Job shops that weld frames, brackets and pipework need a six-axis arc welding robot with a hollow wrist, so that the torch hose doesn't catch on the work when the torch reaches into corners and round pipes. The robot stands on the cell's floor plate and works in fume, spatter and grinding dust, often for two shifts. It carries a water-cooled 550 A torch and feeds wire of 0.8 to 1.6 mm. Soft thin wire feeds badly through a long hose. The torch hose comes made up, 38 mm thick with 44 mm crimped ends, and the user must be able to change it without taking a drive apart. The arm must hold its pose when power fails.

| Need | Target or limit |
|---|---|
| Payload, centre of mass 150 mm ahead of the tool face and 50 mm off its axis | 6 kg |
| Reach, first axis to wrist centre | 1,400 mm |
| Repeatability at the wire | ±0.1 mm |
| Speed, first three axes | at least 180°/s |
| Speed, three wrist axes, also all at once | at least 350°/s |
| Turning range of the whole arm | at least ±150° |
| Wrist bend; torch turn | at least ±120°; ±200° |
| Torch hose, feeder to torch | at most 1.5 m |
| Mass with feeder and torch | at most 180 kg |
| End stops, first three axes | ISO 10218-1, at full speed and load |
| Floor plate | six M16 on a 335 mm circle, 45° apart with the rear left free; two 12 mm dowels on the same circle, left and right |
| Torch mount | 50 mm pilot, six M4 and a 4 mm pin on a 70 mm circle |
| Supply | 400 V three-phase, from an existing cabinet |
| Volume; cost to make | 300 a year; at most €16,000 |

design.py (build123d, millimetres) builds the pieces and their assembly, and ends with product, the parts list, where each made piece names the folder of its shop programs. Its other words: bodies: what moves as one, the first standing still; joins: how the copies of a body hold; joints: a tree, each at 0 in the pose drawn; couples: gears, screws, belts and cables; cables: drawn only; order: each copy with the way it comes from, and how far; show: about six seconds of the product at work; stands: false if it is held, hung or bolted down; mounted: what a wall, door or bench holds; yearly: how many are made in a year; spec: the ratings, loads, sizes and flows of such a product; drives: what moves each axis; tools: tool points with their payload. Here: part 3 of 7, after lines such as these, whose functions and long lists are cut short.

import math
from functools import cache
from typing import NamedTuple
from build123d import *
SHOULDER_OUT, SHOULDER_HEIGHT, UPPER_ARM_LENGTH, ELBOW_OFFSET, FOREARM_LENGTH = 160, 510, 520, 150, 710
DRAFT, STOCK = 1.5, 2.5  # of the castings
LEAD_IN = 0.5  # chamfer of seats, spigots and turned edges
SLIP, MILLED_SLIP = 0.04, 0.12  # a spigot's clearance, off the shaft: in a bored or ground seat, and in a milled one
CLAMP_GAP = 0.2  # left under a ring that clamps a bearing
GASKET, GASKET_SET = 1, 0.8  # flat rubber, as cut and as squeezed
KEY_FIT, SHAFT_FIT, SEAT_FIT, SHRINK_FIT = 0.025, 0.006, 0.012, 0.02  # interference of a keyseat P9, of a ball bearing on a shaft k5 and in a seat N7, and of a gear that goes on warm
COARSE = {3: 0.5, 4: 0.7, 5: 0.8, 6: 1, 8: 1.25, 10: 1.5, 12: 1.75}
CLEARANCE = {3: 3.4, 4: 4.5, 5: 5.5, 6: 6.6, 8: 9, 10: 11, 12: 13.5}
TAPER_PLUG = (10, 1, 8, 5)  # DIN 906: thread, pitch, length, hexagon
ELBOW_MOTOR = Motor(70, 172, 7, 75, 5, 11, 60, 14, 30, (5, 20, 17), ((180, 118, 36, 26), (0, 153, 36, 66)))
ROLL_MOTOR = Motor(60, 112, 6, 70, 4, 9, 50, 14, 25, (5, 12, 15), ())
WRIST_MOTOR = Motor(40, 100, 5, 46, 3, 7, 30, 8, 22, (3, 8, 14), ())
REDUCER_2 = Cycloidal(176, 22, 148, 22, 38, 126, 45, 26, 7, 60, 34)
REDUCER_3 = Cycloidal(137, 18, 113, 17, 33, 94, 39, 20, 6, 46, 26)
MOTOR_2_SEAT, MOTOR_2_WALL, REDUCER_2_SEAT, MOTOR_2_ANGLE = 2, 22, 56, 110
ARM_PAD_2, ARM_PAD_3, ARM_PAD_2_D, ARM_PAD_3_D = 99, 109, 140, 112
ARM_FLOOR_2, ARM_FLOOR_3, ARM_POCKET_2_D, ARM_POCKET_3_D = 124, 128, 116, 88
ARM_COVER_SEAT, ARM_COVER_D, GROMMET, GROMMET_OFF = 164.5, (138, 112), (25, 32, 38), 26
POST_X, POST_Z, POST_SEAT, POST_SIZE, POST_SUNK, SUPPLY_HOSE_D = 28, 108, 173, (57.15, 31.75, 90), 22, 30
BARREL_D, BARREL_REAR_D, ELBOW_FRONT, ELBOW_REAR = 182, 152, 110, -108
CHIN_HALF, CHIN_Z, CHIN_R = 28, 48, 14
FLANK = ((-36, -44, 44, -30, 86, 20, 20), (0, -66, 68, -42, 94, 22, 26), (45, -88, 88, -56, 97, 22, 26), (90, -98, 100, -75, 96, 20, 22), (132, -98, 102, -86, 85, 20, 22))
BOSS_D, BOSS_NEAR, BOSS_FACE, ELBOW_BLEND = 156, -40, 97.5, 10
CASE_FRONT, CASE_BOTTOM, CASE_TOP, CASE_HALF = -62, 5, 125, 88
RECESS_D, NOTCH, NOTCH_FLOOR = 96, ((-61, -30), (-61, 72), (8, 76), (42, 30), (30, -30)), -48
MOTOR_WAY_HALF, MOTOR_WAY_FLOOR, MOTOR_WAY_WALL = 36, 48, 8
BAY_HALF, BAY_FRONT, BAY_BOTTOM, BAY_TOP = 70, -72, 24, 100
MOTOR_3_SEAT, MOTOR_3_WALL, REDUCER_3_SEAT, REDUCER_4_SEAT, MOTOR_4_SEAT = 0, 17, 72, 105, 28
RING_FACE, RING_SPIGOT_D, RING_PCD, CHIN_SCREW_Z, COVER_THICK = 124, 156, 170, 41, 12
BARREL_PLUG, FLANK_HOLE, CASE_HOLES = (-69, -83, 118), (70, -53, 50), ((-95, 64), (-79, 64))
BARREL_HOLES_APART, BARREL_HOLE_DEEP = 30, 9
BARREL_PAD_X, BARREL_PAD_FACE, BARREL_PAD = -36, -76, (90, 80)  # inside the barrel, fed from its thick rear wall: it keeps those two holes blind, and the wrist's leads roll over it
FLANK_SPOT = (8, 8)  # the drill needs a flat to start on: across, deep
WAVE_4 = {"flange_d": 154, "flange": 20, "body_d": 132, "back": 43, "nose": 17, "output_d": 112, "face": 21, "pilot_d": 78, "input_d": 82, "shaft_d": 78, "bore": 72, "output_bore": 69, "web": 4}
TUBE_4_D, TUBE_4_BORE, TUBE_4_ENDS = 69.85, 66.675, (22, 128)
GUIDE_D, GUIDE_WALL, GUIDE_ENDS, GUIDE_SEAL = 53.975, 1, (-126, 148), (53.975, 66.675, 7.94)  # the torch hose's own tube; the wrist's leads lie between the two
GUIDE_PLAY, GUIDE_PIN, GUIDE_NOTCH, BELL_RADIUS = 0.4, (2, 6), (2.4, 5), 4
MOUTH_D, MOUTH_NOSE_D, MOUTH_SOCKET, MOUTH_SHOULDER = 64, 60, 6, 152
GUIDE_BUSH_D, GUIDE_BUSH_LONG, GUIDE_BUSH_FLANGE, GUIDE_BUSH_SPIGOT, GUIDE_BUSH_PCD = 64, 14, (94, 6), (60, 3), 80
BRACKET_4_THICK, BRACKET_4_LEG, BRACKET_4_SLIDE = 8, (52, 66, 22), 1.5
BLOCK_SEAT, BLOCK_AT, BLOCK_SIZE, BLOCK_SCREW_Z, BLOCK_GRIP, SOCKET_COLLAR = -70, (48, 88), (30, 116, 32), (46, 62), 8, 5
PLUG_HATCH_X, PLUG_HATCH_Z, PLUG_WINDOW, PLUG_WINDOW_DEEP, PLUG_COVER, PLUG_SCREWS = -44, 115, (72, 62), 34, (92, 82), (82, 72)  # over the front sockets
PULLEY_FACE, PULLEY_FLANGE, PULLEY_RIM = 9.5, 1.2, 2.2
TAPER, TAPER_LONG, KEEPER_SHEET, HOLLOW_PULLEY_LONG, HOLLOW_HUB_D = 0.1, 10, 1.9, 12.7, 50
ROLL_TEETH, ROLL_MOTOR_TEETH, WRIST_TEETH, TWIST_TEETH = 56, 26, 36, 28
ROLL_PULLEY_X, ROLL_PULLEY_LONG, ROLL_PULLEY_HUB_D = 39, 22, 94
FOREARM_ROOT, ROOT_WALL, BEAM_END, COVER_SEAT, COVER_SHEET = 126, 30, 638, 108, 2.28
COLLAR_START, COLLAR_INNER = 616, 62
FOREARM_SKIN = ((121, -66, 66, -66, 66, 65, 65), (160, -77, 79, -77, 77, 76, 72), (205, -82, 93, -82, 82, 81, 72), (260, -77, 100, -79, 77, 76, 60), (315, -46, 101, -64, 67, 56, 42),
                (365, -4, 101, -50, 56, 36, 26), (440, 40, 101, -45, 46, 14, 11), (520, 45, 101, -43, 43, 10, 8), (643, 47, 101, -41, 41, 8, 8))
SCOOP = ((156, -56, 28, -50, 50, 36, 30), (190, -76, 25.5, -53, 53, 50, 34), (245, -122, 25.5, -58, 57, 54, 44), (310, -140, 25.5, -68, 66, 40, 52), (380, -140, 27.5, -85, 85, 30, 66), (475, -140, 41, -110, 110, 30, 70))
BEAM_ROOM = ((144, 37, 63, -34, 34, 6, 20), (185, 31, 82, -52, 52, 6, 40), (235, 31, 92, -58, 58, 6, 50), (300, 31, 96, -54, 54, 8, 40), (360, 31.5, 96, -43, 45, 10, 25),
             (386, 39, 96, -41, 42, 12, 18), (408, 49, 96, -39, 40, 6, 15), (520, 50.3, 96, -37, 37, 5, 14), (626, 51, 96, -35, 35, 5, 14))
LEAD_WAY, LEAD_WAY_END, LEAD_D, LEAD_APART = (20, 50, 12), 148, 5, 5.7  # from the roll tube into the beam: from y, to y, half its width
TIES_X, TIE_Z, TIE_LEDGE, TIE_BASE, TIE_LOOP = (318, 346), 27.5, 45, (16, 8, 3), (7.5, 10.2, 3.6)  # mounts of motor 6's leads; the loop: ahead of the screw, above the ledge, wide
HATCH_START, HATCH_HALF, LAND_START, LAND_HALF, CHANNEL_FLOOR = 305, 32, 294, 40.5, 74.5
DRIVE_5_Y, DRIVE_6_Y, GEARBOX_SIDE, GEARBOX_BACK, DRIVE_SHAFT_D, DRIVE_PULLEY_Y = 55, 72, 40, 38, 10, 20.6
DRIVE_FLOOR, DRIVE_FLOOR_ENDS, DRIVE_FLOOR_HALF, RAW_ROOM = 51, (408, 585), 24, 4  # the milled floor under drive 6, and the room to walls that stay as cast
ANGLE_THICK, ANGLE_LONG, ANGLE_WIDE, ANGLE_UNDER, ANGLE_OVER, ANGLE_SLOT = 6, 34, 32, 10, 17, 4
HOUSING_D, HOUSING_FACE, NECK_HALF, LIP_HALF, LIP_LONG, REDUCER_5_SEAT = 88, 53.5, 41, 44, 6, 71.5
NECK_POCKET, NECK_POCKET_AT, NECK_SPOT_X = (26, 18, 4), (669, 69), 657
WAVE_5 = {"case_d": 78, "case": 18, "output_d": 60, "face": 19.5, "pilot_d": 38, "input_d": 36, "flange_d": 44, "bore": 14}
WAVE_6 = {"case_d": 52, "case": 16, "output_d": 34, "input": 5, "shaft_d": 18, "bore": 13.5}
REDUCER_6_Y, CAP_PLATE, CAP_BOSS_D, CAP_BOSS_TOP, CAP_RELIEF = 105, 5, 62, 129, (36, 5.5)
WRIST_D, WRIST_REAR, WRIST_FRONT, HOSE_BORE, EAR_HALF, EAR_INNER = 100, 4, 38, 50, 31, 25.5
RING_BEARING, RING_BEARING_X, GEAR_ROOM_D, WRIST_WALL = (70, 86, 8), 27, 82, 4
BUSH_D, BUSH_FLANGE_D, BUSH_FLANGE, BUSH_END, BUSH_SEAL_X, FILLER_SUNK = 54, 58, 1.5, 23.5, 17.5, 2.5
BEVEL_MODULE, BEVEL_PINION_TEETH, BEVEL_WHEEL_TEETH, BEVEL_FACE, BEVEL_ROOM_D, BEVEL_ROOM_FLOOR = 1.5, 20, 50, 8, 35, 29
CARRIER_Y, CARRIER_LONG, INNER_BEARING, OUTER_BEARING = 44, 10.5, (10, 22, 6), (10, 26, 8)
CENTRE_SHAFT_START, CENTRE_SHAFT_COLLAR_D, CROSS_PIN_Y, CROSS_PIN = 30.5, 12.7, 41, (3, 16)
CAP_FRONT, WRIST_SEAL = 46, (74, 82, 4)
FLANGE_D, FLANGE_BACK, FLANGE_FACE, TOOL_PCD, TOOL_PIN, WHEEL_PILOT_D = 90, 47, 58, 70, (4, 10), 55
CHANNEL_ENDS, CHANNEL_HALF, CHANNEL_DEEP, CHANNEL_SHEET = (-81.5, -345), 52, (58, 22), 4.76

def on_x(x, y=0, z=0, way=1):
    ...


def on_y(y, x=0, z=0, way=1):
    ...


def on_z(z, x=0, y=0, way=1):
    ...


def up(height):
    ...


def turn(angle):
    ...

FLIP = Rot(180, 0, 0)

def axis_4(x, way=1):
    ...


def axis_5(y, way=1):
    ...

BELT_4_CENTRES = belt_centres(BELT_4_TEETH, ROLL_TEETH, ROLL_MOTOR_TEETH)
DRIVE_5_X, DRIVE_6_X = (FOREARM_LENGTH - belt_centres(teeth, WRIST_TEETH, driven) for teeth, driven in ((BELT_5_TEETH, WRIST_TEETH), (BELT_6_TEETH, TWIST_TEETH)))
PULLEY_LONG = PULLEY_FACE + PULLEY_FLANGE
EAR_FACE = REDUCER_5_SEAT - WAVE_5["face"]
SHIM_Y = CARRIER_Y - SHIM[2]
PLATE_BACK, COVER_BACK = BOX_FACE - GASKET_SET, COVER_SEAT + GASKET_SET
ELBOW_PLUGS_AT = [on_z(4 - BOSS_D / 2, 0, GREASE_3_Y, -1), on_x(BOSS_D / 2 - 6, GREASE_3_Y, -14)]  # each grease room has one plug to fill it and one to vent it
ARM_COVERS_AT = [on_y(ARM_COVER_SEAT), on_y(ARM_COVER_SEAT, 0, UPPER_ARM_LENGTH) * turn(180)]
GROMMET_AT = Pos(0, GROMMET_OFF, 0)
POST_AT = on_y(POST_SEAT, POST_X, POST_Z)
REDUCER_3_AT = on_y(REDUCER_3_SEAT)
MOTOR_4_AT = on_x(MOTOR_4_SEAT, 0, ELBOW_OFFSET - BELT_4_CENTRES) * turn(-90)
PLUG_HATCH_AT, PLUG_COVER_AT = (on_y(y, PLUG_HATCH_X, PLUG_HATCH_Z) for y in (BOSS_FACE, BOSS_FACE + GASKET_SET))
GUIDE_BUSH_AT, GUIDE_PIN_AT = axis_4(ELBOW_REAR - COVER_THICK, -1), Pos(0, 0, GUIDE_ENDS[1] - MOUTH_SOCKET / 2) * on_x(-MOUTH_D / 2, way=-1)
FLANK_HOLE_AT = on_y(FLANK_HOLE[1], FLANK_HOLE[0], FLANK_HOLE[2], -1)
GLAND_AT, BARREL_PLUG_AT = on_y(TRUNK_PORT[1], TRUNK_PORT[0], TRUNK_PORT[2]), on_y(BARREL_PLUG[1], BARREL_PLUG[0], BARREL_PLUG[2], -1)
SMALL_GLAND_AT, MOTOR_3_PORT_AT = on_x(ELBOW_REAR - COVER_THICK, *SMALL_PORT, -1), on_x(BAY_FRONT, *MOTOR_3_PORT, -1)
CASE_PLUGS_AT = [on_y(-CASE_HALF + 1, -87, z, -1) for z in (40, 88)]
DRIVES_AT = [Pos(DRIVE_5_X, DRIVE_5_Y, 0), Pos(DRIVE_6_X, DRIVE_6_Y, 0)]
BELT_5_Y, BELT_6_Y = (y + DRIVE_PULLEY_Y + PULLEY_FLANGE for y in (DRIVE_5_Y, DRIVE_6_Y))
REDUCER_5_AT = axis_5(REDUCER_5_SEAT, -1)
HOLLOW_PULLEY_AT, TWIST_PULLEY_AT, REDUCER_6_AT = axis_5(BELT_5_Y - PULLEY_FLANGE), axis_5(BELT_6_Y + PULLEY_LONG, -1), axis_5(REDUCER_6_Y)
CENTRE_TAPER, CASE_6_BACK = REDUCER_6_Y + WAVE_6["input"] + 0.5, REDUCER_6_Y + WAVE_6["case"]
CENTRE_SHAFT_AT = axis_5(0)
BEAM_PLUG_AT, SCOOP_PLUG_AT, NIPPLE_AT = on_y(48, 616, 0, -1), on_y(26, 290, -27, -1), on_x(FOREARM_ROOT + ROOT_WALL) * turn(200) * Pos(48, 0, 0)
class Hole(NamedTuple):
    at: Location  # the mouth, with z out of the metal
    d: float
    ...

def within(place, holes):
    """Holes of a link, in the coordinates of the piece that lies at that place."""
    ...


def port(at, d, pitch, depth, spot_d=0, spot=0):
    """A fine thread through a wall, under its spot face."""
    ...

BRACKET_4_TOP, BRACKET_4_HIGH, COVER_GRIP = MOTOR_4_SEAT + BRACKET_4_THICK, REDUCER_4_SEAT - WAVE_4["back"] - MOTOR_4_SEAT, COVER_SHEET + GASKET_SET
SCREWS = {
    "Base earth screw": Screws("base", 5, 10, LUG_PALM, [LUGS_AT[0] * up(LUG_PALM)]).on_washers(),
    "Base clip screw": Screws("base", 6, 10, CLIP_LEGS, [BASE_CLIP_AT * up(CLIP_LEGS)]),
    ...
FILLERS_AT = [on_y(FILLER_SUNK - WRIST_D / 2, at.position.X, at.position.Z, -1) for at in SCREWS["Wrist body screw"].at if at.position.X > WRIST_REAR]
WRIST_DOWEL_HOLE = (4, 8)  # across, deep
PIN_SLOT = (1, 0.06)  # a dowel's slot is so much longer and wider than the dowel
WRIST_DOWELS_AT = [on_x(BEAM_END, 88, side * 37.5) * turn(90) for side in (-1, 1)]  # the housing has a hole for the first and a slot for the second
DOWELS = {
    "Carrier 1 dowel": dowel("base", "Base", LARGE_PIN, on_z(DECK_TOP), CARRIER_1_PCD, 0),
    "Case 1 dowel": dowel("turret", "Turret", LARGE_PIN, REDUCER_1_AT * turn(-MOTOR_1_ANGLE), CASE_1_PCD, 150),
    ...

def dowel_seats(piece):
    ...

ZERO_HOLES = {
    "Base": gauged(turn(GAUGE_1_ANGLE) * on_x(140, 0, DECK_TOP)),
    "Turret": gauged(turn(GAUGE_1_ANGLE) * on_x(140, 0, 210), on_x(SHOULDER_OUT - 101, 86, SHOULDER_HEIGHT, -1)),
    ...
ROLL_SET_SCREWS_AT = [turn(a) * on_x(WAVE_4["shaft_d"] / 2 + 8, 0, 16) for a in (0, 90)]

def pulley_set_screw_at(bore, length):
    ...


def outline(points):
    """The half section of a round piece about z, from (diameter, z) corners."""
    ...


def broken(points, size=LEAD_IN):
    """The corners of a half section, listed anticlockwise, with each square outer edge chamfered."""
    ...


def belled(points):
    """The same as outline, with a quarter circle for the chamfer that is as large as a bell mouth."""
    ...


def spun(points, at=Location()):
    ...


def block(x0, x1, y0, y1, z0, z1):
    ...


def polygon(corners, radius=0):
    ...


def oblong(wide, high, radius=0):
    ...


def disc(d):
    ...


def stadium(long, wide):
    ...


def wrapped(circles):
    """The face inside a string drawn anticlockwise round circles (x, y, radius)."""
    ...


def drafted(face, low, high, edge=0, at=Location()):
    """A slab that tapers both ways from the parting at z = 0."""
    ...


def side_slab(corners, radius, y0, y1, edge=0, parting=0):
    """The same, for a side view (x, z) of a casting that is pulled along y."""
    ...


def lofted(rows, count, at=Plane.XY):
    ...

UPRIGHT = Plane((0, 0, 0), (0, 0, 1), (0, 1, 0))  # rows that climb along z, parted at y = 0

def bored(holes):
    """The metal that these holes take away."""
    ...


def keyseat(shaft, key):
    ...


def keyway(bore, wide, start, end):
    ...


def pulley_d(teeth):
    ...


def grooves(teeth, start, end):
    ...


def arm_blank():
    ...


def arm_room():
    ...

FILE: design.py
def upper_arm_holes():
    return [
        *(Hole(on_y(face - STOCK, 0, z, -1), d + 4, STOCK, "bore") for z, d, face in ((0, ARM_PAD_2_D, ARM_PAD_2), (UPPER_ARM_LENGTH, ARM_PAD_3_D, ARM_PAD_3))),
        Hole(on_y(ARM_PAD_2, way=-1), REDUCER_2.carrier_d, REDUCER_2_SEAT + REDUCER_2.face - ARM_PAD_2, "seat"),
        Hole(on_y(ARM_PAD_3, 0, UPPER_ARM_LENGTH, -1), REDUCER_3.carrier_d, REDUCER_3_SEAT + REDUCER_3.face - ARM_PAD_3, "seat"),
        Hole(on_y(ARM_FLOOR_2 + 4), ARM_POCKET_2_D, 4, "bore"), Hole(on_y(ARM_FLOOR_3 + 4, 0, UPPER_ARM_LENGTH), ARM_POCKET_3_D, 4, "bore"),
        *(Hole(at * up(STOCK), d + 1, STOCK, "bore") for at, d in zip(ARM_COVERS_AT, ARM_COVER_D)), *SCREWS["Arm cover screw"].tapped(),
        *SCREWS["Carrier 2 screw"].clearance(), *SCREWS["Carrier 3 screw"].clearance(), *SCREWS["Hose post screw"].tapped(13), *SCREWS["Arm earth screw"].tapped(), *SCREWS["Arm clip screw"].tapped(),
        *dowel_seats("Upper arm"),
    ]


def make_upper_arm():
    with BuildPart() as arm:
        add(arm_blank())
        add(arm_room(), mode=Mode.SUBTRACT)
        add(block(-100, 100, POST_SEAT, 190, POST_Z - 40, POST_Z + 40), mode=Mode.SUBTRACT)
        add(bored(upper_arm_holes() + ZERO_HOLES["Upper arm"]), mode=Mode.SUBTRACT)
    return arm.part


def arm_cover(end):
    with BuildPart() as cover:
        with BuildSketch():
            Circle(ARM_COVER_D[end] / 2)
            with Locations(GROMMET_AT):
                Circle(GROMMET[1] / 2, mode=Mode.SUBTRACT)
        extrude(amount=COVER_SHEET)
        add(bored(within(ARM_COVERS_AT[end], SCREWS["Arm cover screw"].clearance()[3 * end:3 * end + 3])), mode=Mode.SUBTRACT)
    return cover.part


def make_lower_arm_cover():
    return arm_cover(0)


def make_upper_arm_cover():
    return arm_cover(1)


def hose_post_holes():
    return within(POST_AT, SCREWS["Hose post screw"].sunk(POST_SUNK) + SCREWS["Hose clamp screw"].tapped())


def make_hose_post():
    with BuildPart() as post:
        extrude(oblong(*POST_SIZE[:2]), POST_SIZE[2])
        add(bored(hose_post_holes()), mode=Mode.SUBTRACT)
    return post.part


# ---------------------------------------------------------------- elbow

def ring_outline(less=0):
    """The front of the elbow (y, z): the barrel and its chin."""
    return wrapped([(0, ELBOW_OFFSET, BARREL_D / 2 - less), (-CHIN_HALF, CHIN_Z, CHIN_R - less), (CHIN_HALF, CHIN_Z, CHIN_R - less)])


@cache
def elbow_blank():
    rear, front = ELBOW_REAR - 8, ELBOW_FRONT + 8
    with BuildPart() as blank:
        with BuildSketch(Plane((0, 0, ELBOW_OFFSET), (1, 0, 0), (0, -1, 0))) as side:
            Polygon((rear, 0), (front, 0), (front, BARREL_D / 2), (-72, BARREL_D / 2), (rear, BARREL_REAR_D / 2 - 2), align=None)
            fillet([v for v in side.vertices() if v.X == -72], 60)
        revolve(axis=Axis((0, 0, ELBOW_OFFSET), (1, 0, 0)))
        add(lofted(FLANK, 10, UPRIGHT))
        fillet(blank.edges(Select.NEW), ELBOW_BLEND)
        with BuildSketch(Plane.XY) as side:
            Polygon((0, BOSS_NEAR), (BOSS_D / 2 - 2, BOSS_NEAR), (BOSS_D / 2, 0), (BOSS_D / 2 - 2.5, BOSS_FACE + STOCK), (0, BOSS_FACE + STOCK), align=None)
            fillet(side.vertices().group_by(Axis.Y)[0].sort_by(Axis.X)[-1], 16)
        revolve(axis=Axis.Y)
        fillet(blank.edges(Select.NEW), ELBOW_BLEND)
        extrude(on_x(20) * ring_outline(1.5), front - 20)
        add(side_slab([(rear - 1, CASE_BOTTOM - STOCK - 2), (CASE_FRONT, CASE_BOTTOM - STOCK - 2), (CASE_FRONT, CASE_TOP - 22), (rear - 1, CASE_TOP + 14)], 7, -CASE_HALF, CASE_HALF, edge=4))
        add(on_y(BOSS_FACE + STOCK, PLUG_HATCH_X, PLUG_HATCH_Z, -1) * Solid.extrude_taper(oblong(*(side + 3 for side in PLUG_COVER), 7), (0, 0, 34), -4))  # pad of the plugs' hatch
        flat, half = MOTOR_WAY_FLOOR - MOTOR_WAY_WALL, MOTOR_WAY_HALF + MOTOR_WAY_WALL
        under_motor_4 = side_slab([(-60, flat), (60, flat), (60, 70), (-60, 70)], 0, -half, half)
        add(spun([(0, STOCK), (RECESS_D, STOCK), (RECESS_D + 6, 100), (0, 100)], on_y(MOTOR_3_SEAT, way=-1)).cut(under_motor_4), mode=Mode.SUBTRACT)
        add(on_y(NOTCH_FLOOR, way=-1) * Solid.extrude_taper(polygon(NOTCH, 14), (0, 0, 50), -2), mode=Mode.SUBTRACT)
        counterbore, case = REDUCER_3.flange_d + 2 - 2 * STOCK, REDUCER_3.spigot_d - 2 * STOCK
        pocket = spun([(0, MOTOR_3_WALL), (case - 11, MOTOR_3_WALL), (case - 3, MOTOR_3_WALL + 4), (case, REDUCER_3_SEAT + STOCK), (counterbore - 2, REDUCER_3_SEAT + STOCK), (counterbore, BOSS_FACE + 4), (0, BOSS_FACE + 4)], on_y(0))
        add(pocket.cut(under_motor_4), mode=Mode.SUBTRACT)  # reducer 3's grease room
    return blank.part

@cache
def elbow_room():
    """The barrel's hollow, the ways for motor 4, its bracket and the cables, and the wiring bay."""
    rear, front, mouth, wide = ELBOW_REAR - 20, ELBOW_FRONT + 20, RING_SPIGOT_D - 2 * STOCK, BARREL_D - 14
    with BuildPart() as room:
        add(spun([(0, rear), (122, rear), (122, ELBOW_REAR + 16), (wide, -62), (wide, 68), (mouth, 84), (mouth, front), (0, front)], axis_4(0)))
        extrude(on_x(rear, 0, MOTOR_WAY_FLOOR + 40) * oblong(2 * MOTOR_WAY_HALF, 80, 8), front - rear)
        extrude(on_x(rear, 0, ELBOW_OFFSET - 20) * oblong(2 * BRACKET_4_LEG[1], 98, 10), BAY_FRONT - 1 - rear)
        extrude(on_x(BAY_FRONT - 10, 40, 101) * oblong(60, 50, 12), 152)
        extrude(on_x(rear, 0, (BAY_BOTTOM + BAY_TOP) / 2) * oblong(2 * BAY_HALF + 1, BAY_TOP - BAY_BOTTOM, 8), BAY_FRONT - rear)
        extrude(PLUG_HATCH_AT * up(-6) * oblong(*(side - 2 * STOCK for side in PLUG_WINDOW), 7), -40)
        add(on_y(BARREL_PAD_FACE, BARREL_PAD_X, ELBOW_OFFSET, -1) * Solid.extrude_taper(oblong(*BARREL_PAD, 4), (0, 0, BARREL_D / 2 + BARREL_PAD_FACE), -45), mode=Mode.SUBTRACT)
    return room.part


def motor_3_pad():
    return on_y(MOTOR_3_SEAT, way=-1) * oblong(ELBOW_MOTOR.frame + 4, ELBOW_MOTOR.frame + 4, 16)


def block_seat():
    return on_x(BLOCK_SEAT, *BLOCK_AT, -1) * oblong(BLOCK_SIZE[0] + 5, BLOCK_SIZE[1] + 6, 6.5)


def elbow_housing_holes():
    return [
        Hole(axis_4(ELBOW_FRONT), RING_SPIGOT_D, 32, "seat"), *SCREWS["Roll ring screw"].tapped(),
        Hole(on_y(BOSS_FACE), REDUCER_3.flange_d + 2, BOSS_FACE - REDUCER_3_SEAT, "bore"), Hole(REDUCER_3_AT, REDUCER_3.spigot_d, REDUCER_3.back + 2, "seat"),
        *SCREWS["Case 3 screw"].tapped(), *SCREWS["Stop 3 screw"].tapped(),
        Hole(on_y(MOTOR_3_SEAT, way=-1), ELBOW_MOTOR.pilot, MOTOR_3_WALL, "seat"), *SCREWS["Motor 3 screw"].tapped(),
        *SCREWS["Rear cover screw"].tapped(), *SCREWS["Feeder channel screw"].tapped(), Hole(MOTOR_3_PORT_AT * up(1), 16, 14),
        *SCREWS["Junction block screw"].tapped(), *SCREWS["Plug cover screw"].tapped(), *(Hole(on_y(-CASE_HALF, x, z, -1), 4, 8, "tap", COARSE[4]) for x, z in CASE_HOLES),
        *port(GLAND_AT, 32, 1.5, 26, 42, 10), *port(BARREL_PLUG_AT, 10, 1, 16, 16, 7), *(h for at in CASE_PLUGS_AT for h in port(at, 16, 1.5, 18, 23, 3)), *(h for at in ELBOW_PLUGS_AT for h in port(at, 10, 1, 25, 17, 7)),
        *(Hole(on_y(-BARREL_D / 2, 0, ELBOW_OFFSET + side * BARREL_HOLES_APART / 2, -1), 5, BARREL_HOLE_DEEP, "tap", COARSE[5]) for side in (-1, 1)),
        Hole(FLANK_HOLE_AT * up(FLANK_SPOT[1]), *FLANK_SPOT, "spot"), Hole(FLANK_HOLE_AT, 5, 10, "tap", COARSE[5]), *dowel_seats("Elbow housing"),
    ]


def make_elbow_housing():
    with BuildPart() as housing:
        add(elbow_blank())
        add(elbow_room(), mode=Mode.SUBTRACT)
        add([block(ELBOW_FRONT, 140, -110, 110, 0, 260), block(-140, ELBOW_REAR, -110, 110, -20, 260), block(-120, 100, BOSS_FACE, 120, -100, 170)], mode=Mode.SUBTRACT)
        add(block(ELBOW_REAR, CHANNEL_ENDS[0] + 1, -110, 110, -20, CASE_BOTTOM), mode=Mode.SUBTRACT)
        extrude([motor_3_pad(), block_seat()], STOCK + 1.5, mode=Mode.SUBTRACT)
        extrude(PLUG_HATCH_AT * oblong(*PLUG_WINDOW, 8.5), -PLUG_WINDOW_DEEP, mode=Mode.SUBTRACT)
        add(bored(elbow_housing_holes() + ZERO_HOLES["Elbow housing"]), mode=Mode.SUBTRACT)
    return housing.part


def make_plug_cover():
    with BuildPart() as cover:
        extrude(oblong(*PLUG_COVER, 5), COVER_SHEET)
        add(bored(within(PLUG_COVER_AT, SCREWS["Plug cover screw"].clearance())), mode=Mode.SUBTRACT)
    return cover.part


def make_plug_gasket():
    with BuildPart() as gasket:
        with BuildSketch():
            RectangleRounded(*PLUG_COVER, 5)
            RectangleRounded(*PLUG_WINDOW, 8.5, mode=Mode.SUBTRACT)
        extrude(amount=GASKET)
        add(bored(within(PLUG_HATCH_AT, SCREWS["Plug cover screw"].clearance())), mode=Mode.SUBTRACT)
    return gasket.part


def pin_slot(at, d):
    """It points along x, at the spigot or the other dowel, so that their distance may vary."""
    return at * stadium(*(d + more for more in PIN_SLOT))


def roll_ring_slot():
    """Its mouth and its depth."""
    pin = DOWELS["Roll ring dowel"]
    return pin_slot(pin.at, pin.d), pin.socket().depth


def roll_ring_holes():
    return [Hole(axis_4(REDUCER_4_SEAT, -1), WAVE_4["body_d"], RING_FACE - REDUCER_4_SEAT, "seat"), *SCREWS["Case 4 screw"].tapped(), *SCREWS["Roll ring screw"].sunk(5.5, 9),
            *dowel_seats("Roll ring")]


def make_roll_ring():
    with BuildPart() as ring:
        extrude(on_x(ELBOW_FRONT) * ring_outline(), RING_FACE - ELBOW_FRONT)
        spigot = RING_SPIGOT_D - MILLED_SLIP
        add(spun([(0, REDUCER_4_SEAT), (spigot - 2 * LEAD_IN, REDUCER_4_SEAT), (spigot, REDUCER_4_SEAT + LEAD_IN), (spigot, ELBOW_FRONT), (0, ELBOW_FRONT)], axis_4(0)))
        add(bored(roll_ring_holes() + ZERO_HOLES["Roll ring"]), mode=Mode.SUBTRACT)
        extrude(*roll_ring_slot(), mode=Mode.SUBTRACT)
    return ring.part


def rear_cover_outline():
    side, r = CASE_HALF - 11, 9
    return wrapped([(0, ELBOW_OFFSET, BARREL_REAR_D / 2), (-side, CASE_TOP - 6, r), (-side, CASE_BOTTOM + 11, r), (side, CASE_BOTTOM + 11, r), (side, CASE_TOP - 6, r)])


def rear_cover_holes():
    return [Hole(axis_4(ELBOW_REAR), GUIDE_SEAL[1], 8.2, "seat"), Hole(axis_4(ELBOW_REAR - 8.2), GUIDE_BUSH_SPIGOT[0], COVER_THICK - 8.2, "bore"), *SCREWS["Rear cover screw"].clearance(),
            *SCREWS["Guide bush screw"].tapped(), *port(SMALL_GLAND_AT, 16, 1.5, COVER_THICK)]


def make_rear_cover():
    with BuildPart() as cover:
        extrude(on_x(ELBOW_REAR - COVER_THICK) * rear_cover_outline(), COVER_THICK)
        add(bored(rear_cover_holes()), mode=Mode.SUBTRACT)
    return cover.part


def motor_bracket_outline():
    _, outer, half = BRACKET_4_LEG
    side, low = ROLL_MOTOR.frame / 2, -BELT_4_CENTRES - ROLL_MOTOR.frame / 2
    right = [(side, low), (side, -54), (outer, -half - 4), (outer, half), (27, 48)]
    return Pos(0, ELBOW_OFFSET, 0) * polygon(right + [(-y, z) for y, z in right[::-1]], 9)


def motor_bracket_holes():
    return [Hole(axis_4(MOTOR_4_SEAT, -1), 74, BRACKET_4_THICK, "bore"), Hole(MOTOR_4_AT * FLIP, ROLL_MOTOR.pilot, BRACKET_4_THICK, "seat"),
            *SCREWS["Motor 4 screw"].tapped(BRACKET_4_THICK), *SCREWS["Motor bracket screw"].clearance(4 + 2 * BRACKET_4_SLIDE)]  # wide holes: the bracket slides to tension the belt


def make_motor_bracket():
    with BuildPart() as bracket:
        extrude(on_x(MOTOR_4_SEAT) * motor_bracket_outline(), BRACKET_4_HIGH)
        add(block(BRACKET_4_TOP, REDUCER_4_SEAT, -BRACKET_4_LEG[0], BRACKET_4_LEG[0], 0, 2 * ELBOW_OFFSET), mode=Mode.SUBTRACT)
        add(bored(motor_bracket_holes()), mode=Mode.SUBTRACT)
    return bracket.part


def flange_d(teeth):
    return pulley_d(teeth) + 2 * PULLEY_RIM


def flanged_pulley(teeth, *onward):
    """The flange is at the back, so that the belt slides on from the front."""
    return broken([onward[-1], (flange_d(teeth), 0), (flange_d(teeth), PULLEY_FLANGE), (pulley_d(teeth), PULLEY_FLANGE), (pulley_d(teeth), PULLEY_LONG), *onward[:-1]], 0.3)


ROLL_PULLEY = broken([(WAVE_4["shaft_d"], 0), (pulley_d(ROLL_TEETH), 0), (pulley_d(ROLL_TEETH), PULLEY_FACE), (ROLL_PULLEY_HUB_D, PULLEY_FACE), (ROLL_PULLEY_HUB_D, ROLL_PULLEY_LONG), (WAVE_4["shaft_d"], ROLL_PULLEY_LONG)], 0.3)
MOTOR_PULLEY = flanged_pulley(ROLL_MOTOR_TEETH, (ROLL_MOTOR.shaft, PULLEY_LONG), (ROLL_MOTOR.shaft, 0))
TWIST_PULLEY = flanged_pulley(TWIST_TEETH, (WAVE_6["shaft_d"], PULLEY_LONG), (WAVE_6["shaft_d"], 0))
WRIST_PULLEY = flanged_pulley(WRIST_TEETH, (DRIVE_SHAFT_D - TAPER * PULLEY_LONG, PULLEY_LONG), (DRIVE_SHAFT_D, 0))  # drawn onto a taper, so that it has no play
PULLEY_SEAT_D, PULLEY_SHOULDER = OUTER_BEARING[1] - SEAT_FIT, HOLLOW_PULLEY_LONG - OUTER_BEARING[2]
HOLLOW_PULLEY = flanged_pulley(WRIST_TEETH, (HOLLOW_HUB_D, PULLEY_LONG), (HOLLOW_HUB_D, HOLLOW_PULLEY_LONG), (PULLEY_SEAT_D, HOLLOW_PULLEY_LONG), (PULLEY_SEAT_D, PULLEY_SHOULDER),
                               (OUTER_BEARING[1] - 3, PULLEY_SHOULDER), (OUTER_BEARING[1] - 3, 1.5), (WAVE_5["flange_d"], 1.5), (WAVE_5["flange_d"], 0))


def set_screw_hole(teeth, bore):
    depth = pulley_d(teeth) / 2 - bore / 2
    return [Hole(pulley_set_screw_at(bore, depth), 4, depth + 0.6, "tap through", COARSE[4])]


def roll_pulley_holes():
    return [Hole(at, 4, 8.3, "tap through", COARSE[4]) for at in ROLL_SET_SCREWS_AT]


def make_roll_pulley():
    with BuildPart() as pulley:
        revolve(outline(ROLL_PULLEY), Axis.Z)
        add(grooves(ROLL_TEETH, 0, PULLEY_FACE) + bored(roll_pulley_holes()), mode=Mode.SUBTRACT)
    return pulley.part


def make_motor_pulley():
    with BuildPart() as pulley:
        revolve(outline(MOTOR_PULLEY), Axis.Z)
        add(grooves(ROLL_MOTOR_TEETH, PULLEY_FLANGE, PULLEY_LONG), mode=Mode.SUBTRACT)
        add([keyway(ROLL_MOTOR.shaft, ROLL_MOTOR.key[0], 0, PULLEY_LONG), *bored(set_screw_hole(ROLL_MOTOR_TEETH, ROLL_MOTOR.shaft))], mode=Mode.SUBTRACT)
    return pulley.part


TUBE_4_SHOULDER, TUBE_4_END_D, GUIDE_BORE = REDUCER_4_SEAT + WAVE_4["web"], WAVE_4["output_bore"] + 0.06, GUIDE_D - 2 * GUIDE_WALL
ROLL_TUBE = broken([(TUBE_4_BORE, TUBE_4_ENDS[0]), (TUBE_4_D, TUBE_4_ENDS[0]), (TUBE_4_D, TUBE_4_SHOULDER), (TUBE_4_END_D, TUBE_4_SHOULDER), (TUBE_4_END_D, TUBE_4_ENDS[1]), (TUBE_4_BORE, TUBE_4_ENDS[1])], 0.4)
HOSE_GUIDE = broken([(GUIDE_BORE, GUIDE_ENDS[0]), (GUIDE_D, GUIDE_ENDS[0]), (GUIDE_D, GUIDE_ENDS[1]), (GUIDE_BORE, GUIDE_ENDS[1])], 0.3)
MOUTH_BACK, MOUTH_END, GUIDE_SOCKET_D, BELL_D = GUIDE_ENDS[1] - MOUTH_SOCKET, FOREARM_ROOT + ROOT_WALL, GUIDE_D + GUIDE_PLAY, HOSE_BORE + 2 * BELL_RADIUS
GUIDE_MOUTH = broken([(GUIDE_SOCKET_D, MOUTH_BACK), (MOUTH_D + 0.1, MOUTH_BACK), (MOUTH_D + 0.1, MOUTH_SHOULDER), (MOUTH_NOSE_D - 0.2, MOUTH_SHOULDER), (MOUTH_NOSE_D - 0.2, MOUTH_END), (BELL_D, MOUTH_END),
                      (HOSE_BORE, MOUTH_END - BELL_RADIUS), (HOSE_BORE, GUIDE_ENDS[1]), (GUIDE_SOCKET_D, GUIDE_ENDS[1])], 0.4)
BUSH_SOCKET, BUSH_SPIGOT_D = ELBOW_REAR - COVER_THICK - GUIDE_ENDS[0] + GUIDE_PLAY, GUIDE_BUSH_SPIGOT[0] - MILLED_SLIP
GUIDE_BUSH = broken([(GUIDE_SOCKET_D, -GUIDE_BUSH_SPIGOT[1]), (BUSH_SPIGOT_D, -GUIDE_BUSH_SPIGOT[1]), (BUSH_SPIGOT_D, 0), (GUIDE_BUSH_FLANGE[0], 0), GUIDE_BUSH_FLANGE, (GUIDE_BUSH_D, GUIDE_BUSH_FLANGE[1]),
                     (GUIDE_BUSH_D, GUIDE_BUSH_LONG), (BELL_D, GUIDE_BUSH_LONG), (HOSE_BORE, GUIDE_BUSH_LONG - BELL_RADIUS), (HOSE_BORE, BUSH_SOCKET), (GUIDE_SOCKET_D, BUSH_SOCKET)], 0.4)


def make_roll_tube():
    """It keeps the wrist's leads off the wave generator and its pulley."""
    with BuildPart() as tube:
        revolve(outline(ROLL_TUBE), Axis.Z)
    return tube.part


def make_hose_guide():
    """It keeps the torch hose off those leads. It only lies between its two bushes, and once it is drawn out to the rear, the leads pass with their plugs."""
    wide, deep = GUIDE_NOTCH
    with BuildPart() as guide:
        revolve(outline(HOSE_GUIDE), Axis.Z)
        extrude(on_x(-GUIDE_D / 2, 0, GUIDE_ENDS[1], -1) * turn(90) * stadium(2 * deep, wide), -3 * GUIDE_WALL, mode=Mode.SUBTRACT)
    return guide.part


def guide_mouth_holes():
    return [Hole(GUIDE_PIN_AT * up(0.1), GUIDE_PIN[0], GUIDE_PIN[1], "ream")]


def make_guide_mouth():
    """It is shut in between the forearm's lip and the guide, and its pin turns the guide with the forearm."""
    with BuildPart() as mouth:
        revolve(belled(GUIDE_MOUTH), Axis.Z)
        add(bored(guide_mouth_holes()), mode=Mode.SUBTRACT)
    return mouth.part


def guide_bush_holes():
    return within(GUIDE_BUSH_AT, SCREWS["Guide bush screw"].clearance())


def make_guide_bush():
    """The guide's rear end turns in it. It stands still with the feeder, so the hose doesn't turn on it."""
    with BuildPart() as bush:
        revolve(belled(GUIDE_BUSH), Axis.Z)
        add(bored(guide_bush_holes()), mode=Mode.SUBTRACT)
    return bush.part


# ---------------------------------------------------------------- forearm

@cache
def forearm_blank():
    with BuildPart() as blank:
        add(lofted(FOREARM_SKIN, 24))
        extrude(on_y(78, (LAND_START + 660) / 2) * oblong(660 - LAND_START, 2 * LAND_HALF, 10), COVER_SEAT + STOCK - 78)  # land of the cover
        add(drafted(polygon([(COLLAR_START, COLLAR_INNER), (660, COLLAR_INNER), (660, COVER_SEAT + STOCK + 1), (COLLAR_START, COVER_SEAT + STOCK + 1)], 2), -LIP_HALF, LIP_HALF))
    return blank.part


@cache
def forearm_rooms():
    """The scoop for the hose, and the drives' room with its hatch."""
    half = ANGLE_WIDE / 2 + 4
    pads = [block(x + (GEARBOX_SIDE + ANGLE_SLOT) / 2 + RAW_ROOM, end, 20, y - ANGLE_UNDER + STOCK, -half, half) for x, y, end in ((DRIVE_5_X, DRIVE_5_Y, 410), (DRIVE_6_X, DRIVE_6_Y, BEAM_END))]
    pads += [block(DRIVE_FLOOR_ENDS[0] + 8, BEAM_END, 20, DRIVE_FLOOR + STOCK, -DRIVE_FLOOR_HALF - 4, DRIVE_FLOOR_HALF + 4),
             block(TIES_X[0] - 8, TIES_X[1] + 14, 20, TIE_LEDGE + STOCK, TIE_Z - TIE_BASE[1] / 2, 60)]
    with BuildPart() as room:
        add(lofted(BEAM_ROOM, 36))
        add(pads, mode=Mode.SUBTRACT)
        extrude(hatch(STOCK), 50)
    return lofted(SCOOP, 16), room.part


def hatch(stock=0):
    return on_y(CHANNEL_FLOOR + stock, (HATCH_START + 680) / 2) * oblong(680 - HATCH_START - 2 * stock, 2 * (HATCH_HALF - stock), 8.5)


def drive_floor():
    return on_y(DRIVE_FLOOR, sum(DRIVE_FLOOR_ENDS) / 2) * oblong(DRIVE_FLOOR_ENDS[1] - DRIVE_FLOOR_ENDS[0], 2 * DRIVE_FLOOR_HALF, 8.5)


def tie_seat():
    return on_y(TIE_LEDGE, sum(TIES_X) / 2 + 3, HATCH_HALF - 7.3) * oblong(TIES_X[1] - TIES_X[0] + 28, 14, 6.5)


def lead_way():
    near, far, half = LEAD_WAY
    return on_x(LEAD_WAY_END, (near + far) / 2, 0, -1) * oblong(far - near, 2 * half, 6.5)


def drive_seats():
    """The grooves in the two pads, in which the drives' brackets slide to tension the belts."""
    long = ANGLE_LONG + ANGLE_SLOT + 13
    return [at * on_y(-ANGLE_UNDER, (GEARBOX_SIDE + ANGLE_LONG) / 2) * oblong(long, ANGLE_WIDE + MILLED_SLIP, 5) for at in DRIVES_AT]


def forearm_holes():
    return [
        Hole(on_x(FOREARM_ROOT, way=-1), WAVE_4["pilot_d"], 3.5, "seat"), Hole(on_x(FOREARM_ROOT + 3.5, way=-1), 67, MOUTH_BACK - FOREARM_ROOT - 3.5, "bore"),
        Hole(on_x(MOUTH_BACK, way=-1), MOUTH_D, MOUTH_SHOULDER - MOUTH_BACK, "seat"), Hole(on_x(MOUTH_SHOULDER, way=-1), MOUTH_NOSE_D, MOUTH_END - MOUTH_SHOULDER + 2, "bore"),
        *SCREWS["Forearm screw"].tapped(), *SCREWS["Tie mount screw"].tapped(),
        Hole(NIPPLE_AT * FLIP * up(ROOT_WALL), 6, ROOT_WALL + 1, "tap through", COARSE[6]), *dowel_seats("Forearm"),
        *SCREWS["Drive bracket screw"].tapped(), *SCREWS["Forearm cover screw"].tapped(),
        *SCREWS["Wrist housing screw"].tapped(), *(Hole(at, *WRIST_DOWEL_HOLE, "ream") for at in WRIST_DOWELS_AT),
        *port(BEAM_PLUG_AT, 16, 1.5, 14.5, 23, 4), *port(SCOOP_PLUG_AT, 10, 1, 6, 16, 8), Hole(on_y(45, 590, -14, -1), 6, 8, "tap", COARSE[6]),
    ]


def make_forearm():
    with BuildPart() as forearm:
        add(forearm_blank())
        for room in forearm_rooms():
            add(room, mode=Mode.SUBTRACT)
        add([block(100, FOREARM_ROOT, -100, 100, -100, 100), block(BEAM_END, 700, 0, 120, -60, 60), block(250, BEAM_END, COVER_SEAT, 120, -60, 60)], mode=Mode.SUBTRACT)
        extrude(hatch(), COVER_SEAT - CHANNEL_FLOOR, mode=Mode.SUBTRACT)
        for seat in (*drive_seats(), drive_floor(), tie_seat()):
            extrude(seat, 8, mode=Mode.SUBTRACT)
        extrude(lead_way(), LEAD_WAY_END - FOREARM_ROOT, mode=Mode.SUBTRACT)
        add(bored(forearm_holes() + ZERO_HOLES["Forearm"]), mode=Mode.SUBTRACT)
    return forearm.part


LAND_AT, COVER_AT = on_y(COVER_SEAT), on_y(COVER_BACK)


def make_forearm_cover():
    with BuildPart() as cover:
        with BuildSketch() as side:
            with Locations(((LAND_START + BEAM_END - 0.5) / 2, 0)):
                Rectangle(BEAM_END - 0.5 - LAND_START, 2 * LAND_HALF)
            fillet(side.vertices().group_by(Axis.X)[0], 10)
        extrude(amount=COVER_SHEET)
        add(bored(within(COVER_AT, SCREWS["Forearm cover screw"].clearance())), mode=Mode.SUBTRACT)
    return cover.part


def drive_bracket_holes():
    return within(DRIVES_AT[0], SCREWS["Gearbox screw"].clearance()[:2])


def drive_bracket_slots():
    return [h.at * stadium(h.d + ANGLE_SLOT, h.d) for h in within(DRIVES_AT[0], SCREWS["Drive bracket screw"].clearance()[:2])]


ANGLE_X, ANGLE_KNEE = GEARBOX_SIDE / 2, ANGLE_THICK - ANGLE_UNDER


def make_drive_bracket():
    x, knee = ANGLE_X, ANGLE_KNEE
    with BuildPart() as bracket:
        with BuildSketch(Plane.XY.offset(-ANGLE_WIDE / 2)):
            Polygon((x, -ANGLE_UNDER), (x + ANGLE_LONG, -ANGLE_UNDER), (x + ANGLE_LONG, knee), (x + ANGLE_THICK, knee), (x + ANGLE_THICK, ANGLE_OVER), (x, ANGLE_OVER), align=None)
        extrude(amount=ANGLE_WIDE)
        extrude(drive_bracket_slots(), -ANGLE_THICK, mode=Mode.SUBTRACT)
        add(bored(drive_bracket_holes()), mode=Mode.SUBTRACT)
    return bracket.part


def make_wrist_pulley():
    with BuildPart() as pulley:
        revolve(outline(WRIST_PULLEY), Axis.Z)
        add(grooves(WRIST_TEETH, PULLEY_FLANGE, PULLEY_LONG), mode=Mode.SUBTRACT)
        add(keyway(DRIVE_SHAFT_D, 3, 0, PULLEY_LONG), mode=Mode.SUBTRACT)
    return pulley.part


def make_twist_pulley():
    with BuildPart() as pulley:
        revolve(outline(TWIST_PULLEY), Axis.Z)
        add(grooves(TWIST_TEETH, PULLEY_FLANGE, PULLEY_LONG) + bored(set_screw_hole(TWIST_TEETH, WAVE_6["shaft_d"])), mode=Mode.SUBTRACT)
    return pulley.part


def make_pulley_keeper():
    """It draws a wrist pulley onto its taper, and is the pulley's second flange."""
    with BuildPart() as keeper:
        with BuildSketch():
            Circle(flange_d(WRIST_TEETH) / 2)
            Circle(CLEARANCE[4] / 2, mode=Mode.SUBTRACT)
        extrude(amount=KEEPER_SHEET)
    return keeper.part


def hollow_pulley_holes():
    return within(HOLLOW_PULLEY_AT, SCREWS["Hollow pulley screw"].sunk(3.5, 6))


def make_hollow_pulley():
    with BuildPart() as pulley:
        revolve(outline(HOLLOW_PULLEY), Axis.Z)
        add(grooves(WRIST_TEETH, PULLEY_FLANGE, PULLEY_LONG) + bored(hollow_pulley_holes()), mode=Mode.SUBTRACT)
    return pulley.part


# ---------------------------------------------------------------- wrist

@cache
def housing_outline():
    """The wrist housing from the side (x, z): disc, neck and lip."""
    with BuildSketch() as side:
        with Locations((FOREARM_LENGTH, 0)):
            Circle(HOUSING_D / 2)
        Polygon((BEAM_END, -LIP_HALF), (BEAM_END + LIP_LONG, -LIP_HALF), (BEAM_END + LIP_LONG + 8, -NECK_HALF), (FOREARM_LENGTH, -NECK_HALF),
                (FOREARM_LENGTH, NECK_HALF), (BEAM_END + LIP_LONG + 8, NECK_HALF), (BEAM_END + LIP_LONG, LIP_HALF), (BEAM_END, LIP_HALF), align=None)
        fillet([v for v in side.vertices() if abs(abs(v.Y) - NECK_HALF) < 1e-6], 10)
    return side.sketch.face()


def belt_channel():
    return Pos(FOREARM_LENGTH - 50, 0, 0) * stadium(100 + 2 * HATCH_HALF, 2 * HATCH_HALF)


def neck_pockets():
    return [on_z(side * NECK_HALF, *NECK_POCKET_AT, side) * oblong(*NECK_POCKET[:2], 5) for side in (1, -1)]


def wrist_housing_holes():
    """The housing's own screws go in from the front, across reducer 5's seat."""
    joint = SCREWS["Wrist housing screw"]
    return [Hole(axis_5(HOUSING_FACE, -1), WAVE_5["case_d"], WAVE_5["case"], "seat"), Hole(REDUCER_5_AT, WAVE_5["flange_d"] + 4, CHANNEL_FLOOR - REDUCER_5_SEAT, "bore"),
            *joint.sunk(FOREARM_LENGTH + HOUSING_D / 2 - BEAM_END - joint.grip, 10.5), *SCREWS["Case 5 screw"].tapped(), *SCREWS["Wrist cover screw"].tapped(),
            Hole(WRIST_DOWELS_AT[0] * FLIP, *WRIST_DOWEL_HOLE, "ream"), *dowel_seats("Wrist housing"), Hole(on_y(HOUSING_FACE, NECK_SPOT_X, 0, -1), 8, 2, "spot")]


def wrist_housing_slot():
    """Its mouth and its depth."""
    return pin_slot(WRIST_DOWELS_AT[1], WRIST_DOWEL_HOLE[0]), WRIST_DOWEL_HOLE[1]


def make_wrist_housing():
    with BuildPart() as housing:
        extrude(on_y(HOUSING_FACE) * housing_outline(), COVER_SEAT - HOUSING_FACE)
        extrude(on_y(CHANNEL_FLOOR) * belt_channel(), COVER_SEAT - CHANNEL_FLOOR, mode=Mode.SUBTRACT)
        for pocket in neck_pockets():
            extrude(pocket, -NECK_POCKET[2], mode=Mode.SUBTRACT)
        add(bored(wrist_housing_holes() + ZERO_HOLES["Wrist housing"]), mode=Mode.SUBTRACT)
        extrude(*wrist_housing_slot(), mode=Mode.SUBTRACT)
    return housing.part


def wrist_cover_holes():
    case = SCREWS["Case 6 screw"]
    return [Hole(axis_5(COVER_SEAT, -1), WAVE_6["case_d"], CASE_6_BACK - COVER_SEAT, "seat"), Hole(axis_5(CASE_6_BACK, -1), *CAP_RELIEF, "bore"),
            *SCREWS["Wrist cover screw"].clearance(), *case.sunk(CAP_BOSS_TOP - CASE_6_BACK - case.grip, 6)]


def make_wrist_cover():
    """It centres itself on reducer 6, whose case it holds, and is bedded in flange sealant."""
    with BuildPart() as cover:
        extrude(LAND_AT * housing_outline(), CAP_PLATE)
        extrude(axis_5(COVER_SEAT) * disc(CAP_BOSS_D), CAP_BOSS_TOP - COVER_SEAT)
        add(bored(wrist_cover_holes()), mode=Mode.SUBTRACT)
    return cover.part


def make_belt_gasket():
    """Its end bridges the hatch, and lies against the wrist cover."""
    with BuildPart() as gasket:
        with BuildSketch() as shape:
            with Locations(((LAND_START + BEAM_END) / 2, 0)):
                Rectangle(BEAM_END - LAND_START, 2 * LAND_HALF)
            fillet(shape.vertices().group_by(Axis.X)[0], 10)
            with Locations(((HATCH_START + BEAM_END - 8) / 2, 0)):
                RectangleRounded(BEAM_END - 8 - HATCH_START, 2 * HATCH_HALF - 1.5, 8, mode=Mode.SUBTRACT)
        extrude(amount=GASKET)
        add(bored(within(LAND_AT, SCREWS["Forearm cover screw"].clearance())), mode=Mode.SUBTRACT)
    return gasket.part


@cache
def wrist_front():
    """The wrist body from the front (y, z): the ring and the ear that sits on reducer 5."""
    with BuildSketch() as front:
        Circle(WRIST_D / 2)
        with Locations((EAR_FACE / 2, 0)):
            Rectangle(EAR_FACE, 2 * EAR_HALF)
        fillet([v for v in front.vertices() if 1 < v.X < EAR_FACE - 1], 7)
    return front.sketch.face()


def wrist_body_holes():
    return [
        Hole(on_x(WRIST_FRONT), RING_BEARING[1], WRIST_FRONT - RING_BEARING_X, "seat"), Hole(on_x(RING_BEARING_X), GEAR_ROOM_D, RING_BEARING_X - WRIST_REAR - WRIST_WALL, "bore"),
        Hole(on_x(WRIST_REAR + WRIST_WALL), BUSH_D, WRIST_WALL + 0.5, "bore"), *(h._replace(at=h.at * up(-h.depth) * FLIP) for h in SCREWS["Bearing cap screw"].clearance()),
        Hole(on_y(EAR_FACE), WAVE_5["pilot_d"], EAR_FACE - SHIM_Y, "seat"), Hole(on_y(SHIM_Y), BEVEL_ROOM_D, SHIM_Y - BEVEL_ROOM_FLOOR, "bore"),
        *SCREWS["Wrist body screw"].sunk(EAR_FACE - 9 - EAR_INNER), *dowel_seats("Wrist body"),
    ]


def filler_holes():
    return [h for at in FILLERS_AT for h in port(at, *TAPER_PLUG[:2], 14 - FILLER_SUNK, 11, FILLER_SUNK)]


def make_wrist_body():
    with BuildPart() as body:
        extrude(on_x(WRIST_REAR) * wrist_front(), WRIST_FRONT - WRIST_REAR)
        with BuildSketch(Plane(on_y(EAR_INNER))):
            Circle(EAR_HALF)
            with Locations((EAR_HALF, 0)):
                Rectangle(2 * EAR_HALF, 2 * EAR_HALF, mode=Mode.SUBTRACT)
            with Locations((WRIST_REAR / 2, 0)):
                Rectangle(WRIST_REAR, 2 * EAR_HALF)
        extrude(amount=EAR_FACE - EAR_INNER)
        add(bored(wrist_body_holes() + filler_holes() + ZERO_HOLES["Wrist body"]), mode=Mode.SUBTRACT)
    return body.part


BEARING_CARRIER = broken([(INNER_BEARING[1] - SEAT_FIT, 0), (WAVE_5["pilot_d"] - SLIP, 0), (WAVE_5["pilot_d"] - SLIP, CARRIER_LONG), (19, CARRIER_LONG), (19, INNER_BEARING[2]), (INNER_BEARING[1] - SEAT_FIT, INNER_BEARING[2])])

OUTER_BEARING_Y, JOURNAL_D = BELT_5_Y - PULLEY_FLANGE + PULLEY_SHOULDER, DRIVE_SHAFT_D + SHAFT_FIT
TAPER_END_D = DRIVE_SHAFT_D - TAPER * TAPER_LONG
CENTRE_SHAFT_ENDS = (CENTRE_SHAFT_START, CENTRE_TAPER + TAPER_LONG)
CENTRE_SHAFT = broken([(0, CENTRE_SHAFT_ENDS[0]), (DRIVE_SHAFT_D, CENTRE_SHAFT_ENDS[0]), (DRIVE_SHAFT_D, CARRIER_Y), (JOURNAL_D, CARRIER_Y + LEAD_IN), (JOURNAL_D, CARRIER_Y + INNER_BEARING[2]),
                       (CENTRE_SHAFT_COLLAR_D, CARRIER_Y + INNER_BEARING[2]), (CENTRE_SHAFT_COLLAR_D, OUTER_BEARING_Y), (JOURNAL_D, OUTER_BEARING_Y), (JOURNAL_D, OUTER_BEARING_Y + OUTER_BEARING[2] - LEAD_IN),
                       (DRIVE_SHAFT_D, OUTER_BEARING_Y + OUTER_BEARING[2]), (DRIVE_SHAFT_D, CENTRE_TAPER), (TAPER_END_D, CENTRE_SHAFT_ENDS[1]), (0, CENTRE_SHAFT_ENDS[1])], 0.4)
CENTRE_KEY, DRIVE_KEY = ((*WRIST_MOTOR.key[:2], start + TAPER_LONG / 2) for start in (CENTRE_TAPER, DRIVE_PULLEY_Y))
CROSS_PIN_AT = on_y(CROSS_PIN[1] / 2, 0, CROSS_PIN_Y)
BEARING_FRONT = RING_BEARING_X + RING_BEARING[2]
BUSH_SEAT, CAP_BACK = WRIST_REAR + WRIST_WALL, WRIST_FRONT + CLAMP_GAP
HOSE_BUSH = broken([(BUSH_D - 1.4, WRIST_REAR), (BUSH_D + 0.1, WRIST_REAR), (BUSH_D + 0.1, BUSH_SEAT), (BUSH_FLANGE_D, BUSH_SEAT), (BUSH_FLANGE_D, BUSH_SEAT + BUSH_FLANGE), (BUSH_D, BUSH_SEAT + BUSH_FLANGE),
                    (BUSH_D, BUSH_END - 2), (BUSH_D - 1.4, BUSH_END), (HOSE_BORE, BUSH_END), (HOSE_BORE, BUSH_SEAT - 1)], 0.3)
BEARING_CAP = broken([(80, BEARING_FRONT), (RING_BEARING[1] - MILLED_SLIP, BEARING_FRONT), (RING_BEARING[1] - MILLED_SLIP, CAP_BACK), (WRIST_D, CAP_BACK), (WRIST_D, CAP_FRONT), (WRIST_SEAL[1], CAP_FRONT),
                      (WRIST_SEAL[1], CAP_FRONT - WRIST_SEAL[2] - 0.3), (80, CAP_FRONT - WRIST_SEAL[2] - 0.3)])
FLANGE_JOURNAL_D, FLANGE_TAIL = RING_BEARING[0] - 0.01, RING_BEARING_X + CLAMP_GAP
TOOL_FLANGE = broken([(WHEEL_PILOT_D, FLANGE_TAIL), (FLANGE_JOURNAL_D, FLANGE_TAIL), (FLANGE_JOURNAL_D, BEARING_FRONT), (WRIST_SEAL[0], BEARING_FRONT), (WRIST_SEAL[0], FLANGE_BACK), (FLANGE_D, FLANGE_BACK),
                      (FLANGE_D, FLANGE_FACE), (HOSE_BORE, FLANGE_FACE), (HOSE_BORE, RING_BEARING_X + 3), (WHEEL_PILOT_D, RING_BEARING_X + 3)])


def make_hose_bush():
    """The torch hose slides in it. The bevel wheel keeps it in, and an O-ring in the wheel runs on it and shuts the gears' room."""
    with BuildPart() as bush:
        revolve(outline(HOSE_BUSH), Axis.Z)
    return bush.part


def make_bearing_carrier():
    with BuildPart() as carrier:
        revolve(outline(BEARING_CARRIER), Axis.Z)
    return carrier.part


def centre_shaft_holes():
    return [Hole(CROSS_PIN_AT * up((DRIVE_SHAFT_D - CROSS_PIN[1]) / 2), CROSS_PIN[0], DRIVE_SHAFT_D, "ream"), *within(CENTRE_SHAFT_AT, SCREWS["Centre shaft screw"].tapped())]


def make_centre_shaft():
    with BuildPart() as shaft:
        revolve(outline(CENTRE_SHAFT), Axis.Z)
        add([keyseat(DRIVE_SHAFT_D, CENTRE_KEY), *bored(centre_shaft_holes())], mode=Mode.SUBTRACT)
    return shaft.part


def bearing_cap_holes():
    return within(on_x(0), SCREWS["Bearing cap screw"].tapped(CAP_FRONT - CAP_BACK))


def make_bearing_cap():
    with BuildPart() as cap:
        revolve(outline(BEARING_CAP), Axis.Z)
        add(bored(bearing_cap_holes()), mode=Mode.SUBTRACT)
    return cap.part


def tool_flange_holes():
    return within(on_x(0), [*SCREWS["Bevel wheel screw"].sunk(FLANGE_FACE - RING_BEARING_X - 15, 6), *SCREWS["Collision sensor screw"].tapped(),
                            *dowel_seats("Tool flange"), *ZERO_HOLES["Tool flange"]])


def make_tool_flange():
    with BuildPart() as flange:
        revolve(outline(TOOL_FLANGE), Axis.Z)
        add(bored(tool_flange_holes()), mode=Mode.SUBTRACT)
    return flange.part


# ---------------------------------------------------------------- wire feeder

def feeder_channel_holes():
    return SCREWS["Feeder channel screw"].clearance() + SCREWS["Feeder shelf screw"].tapped(CHANNEL_SHEET)
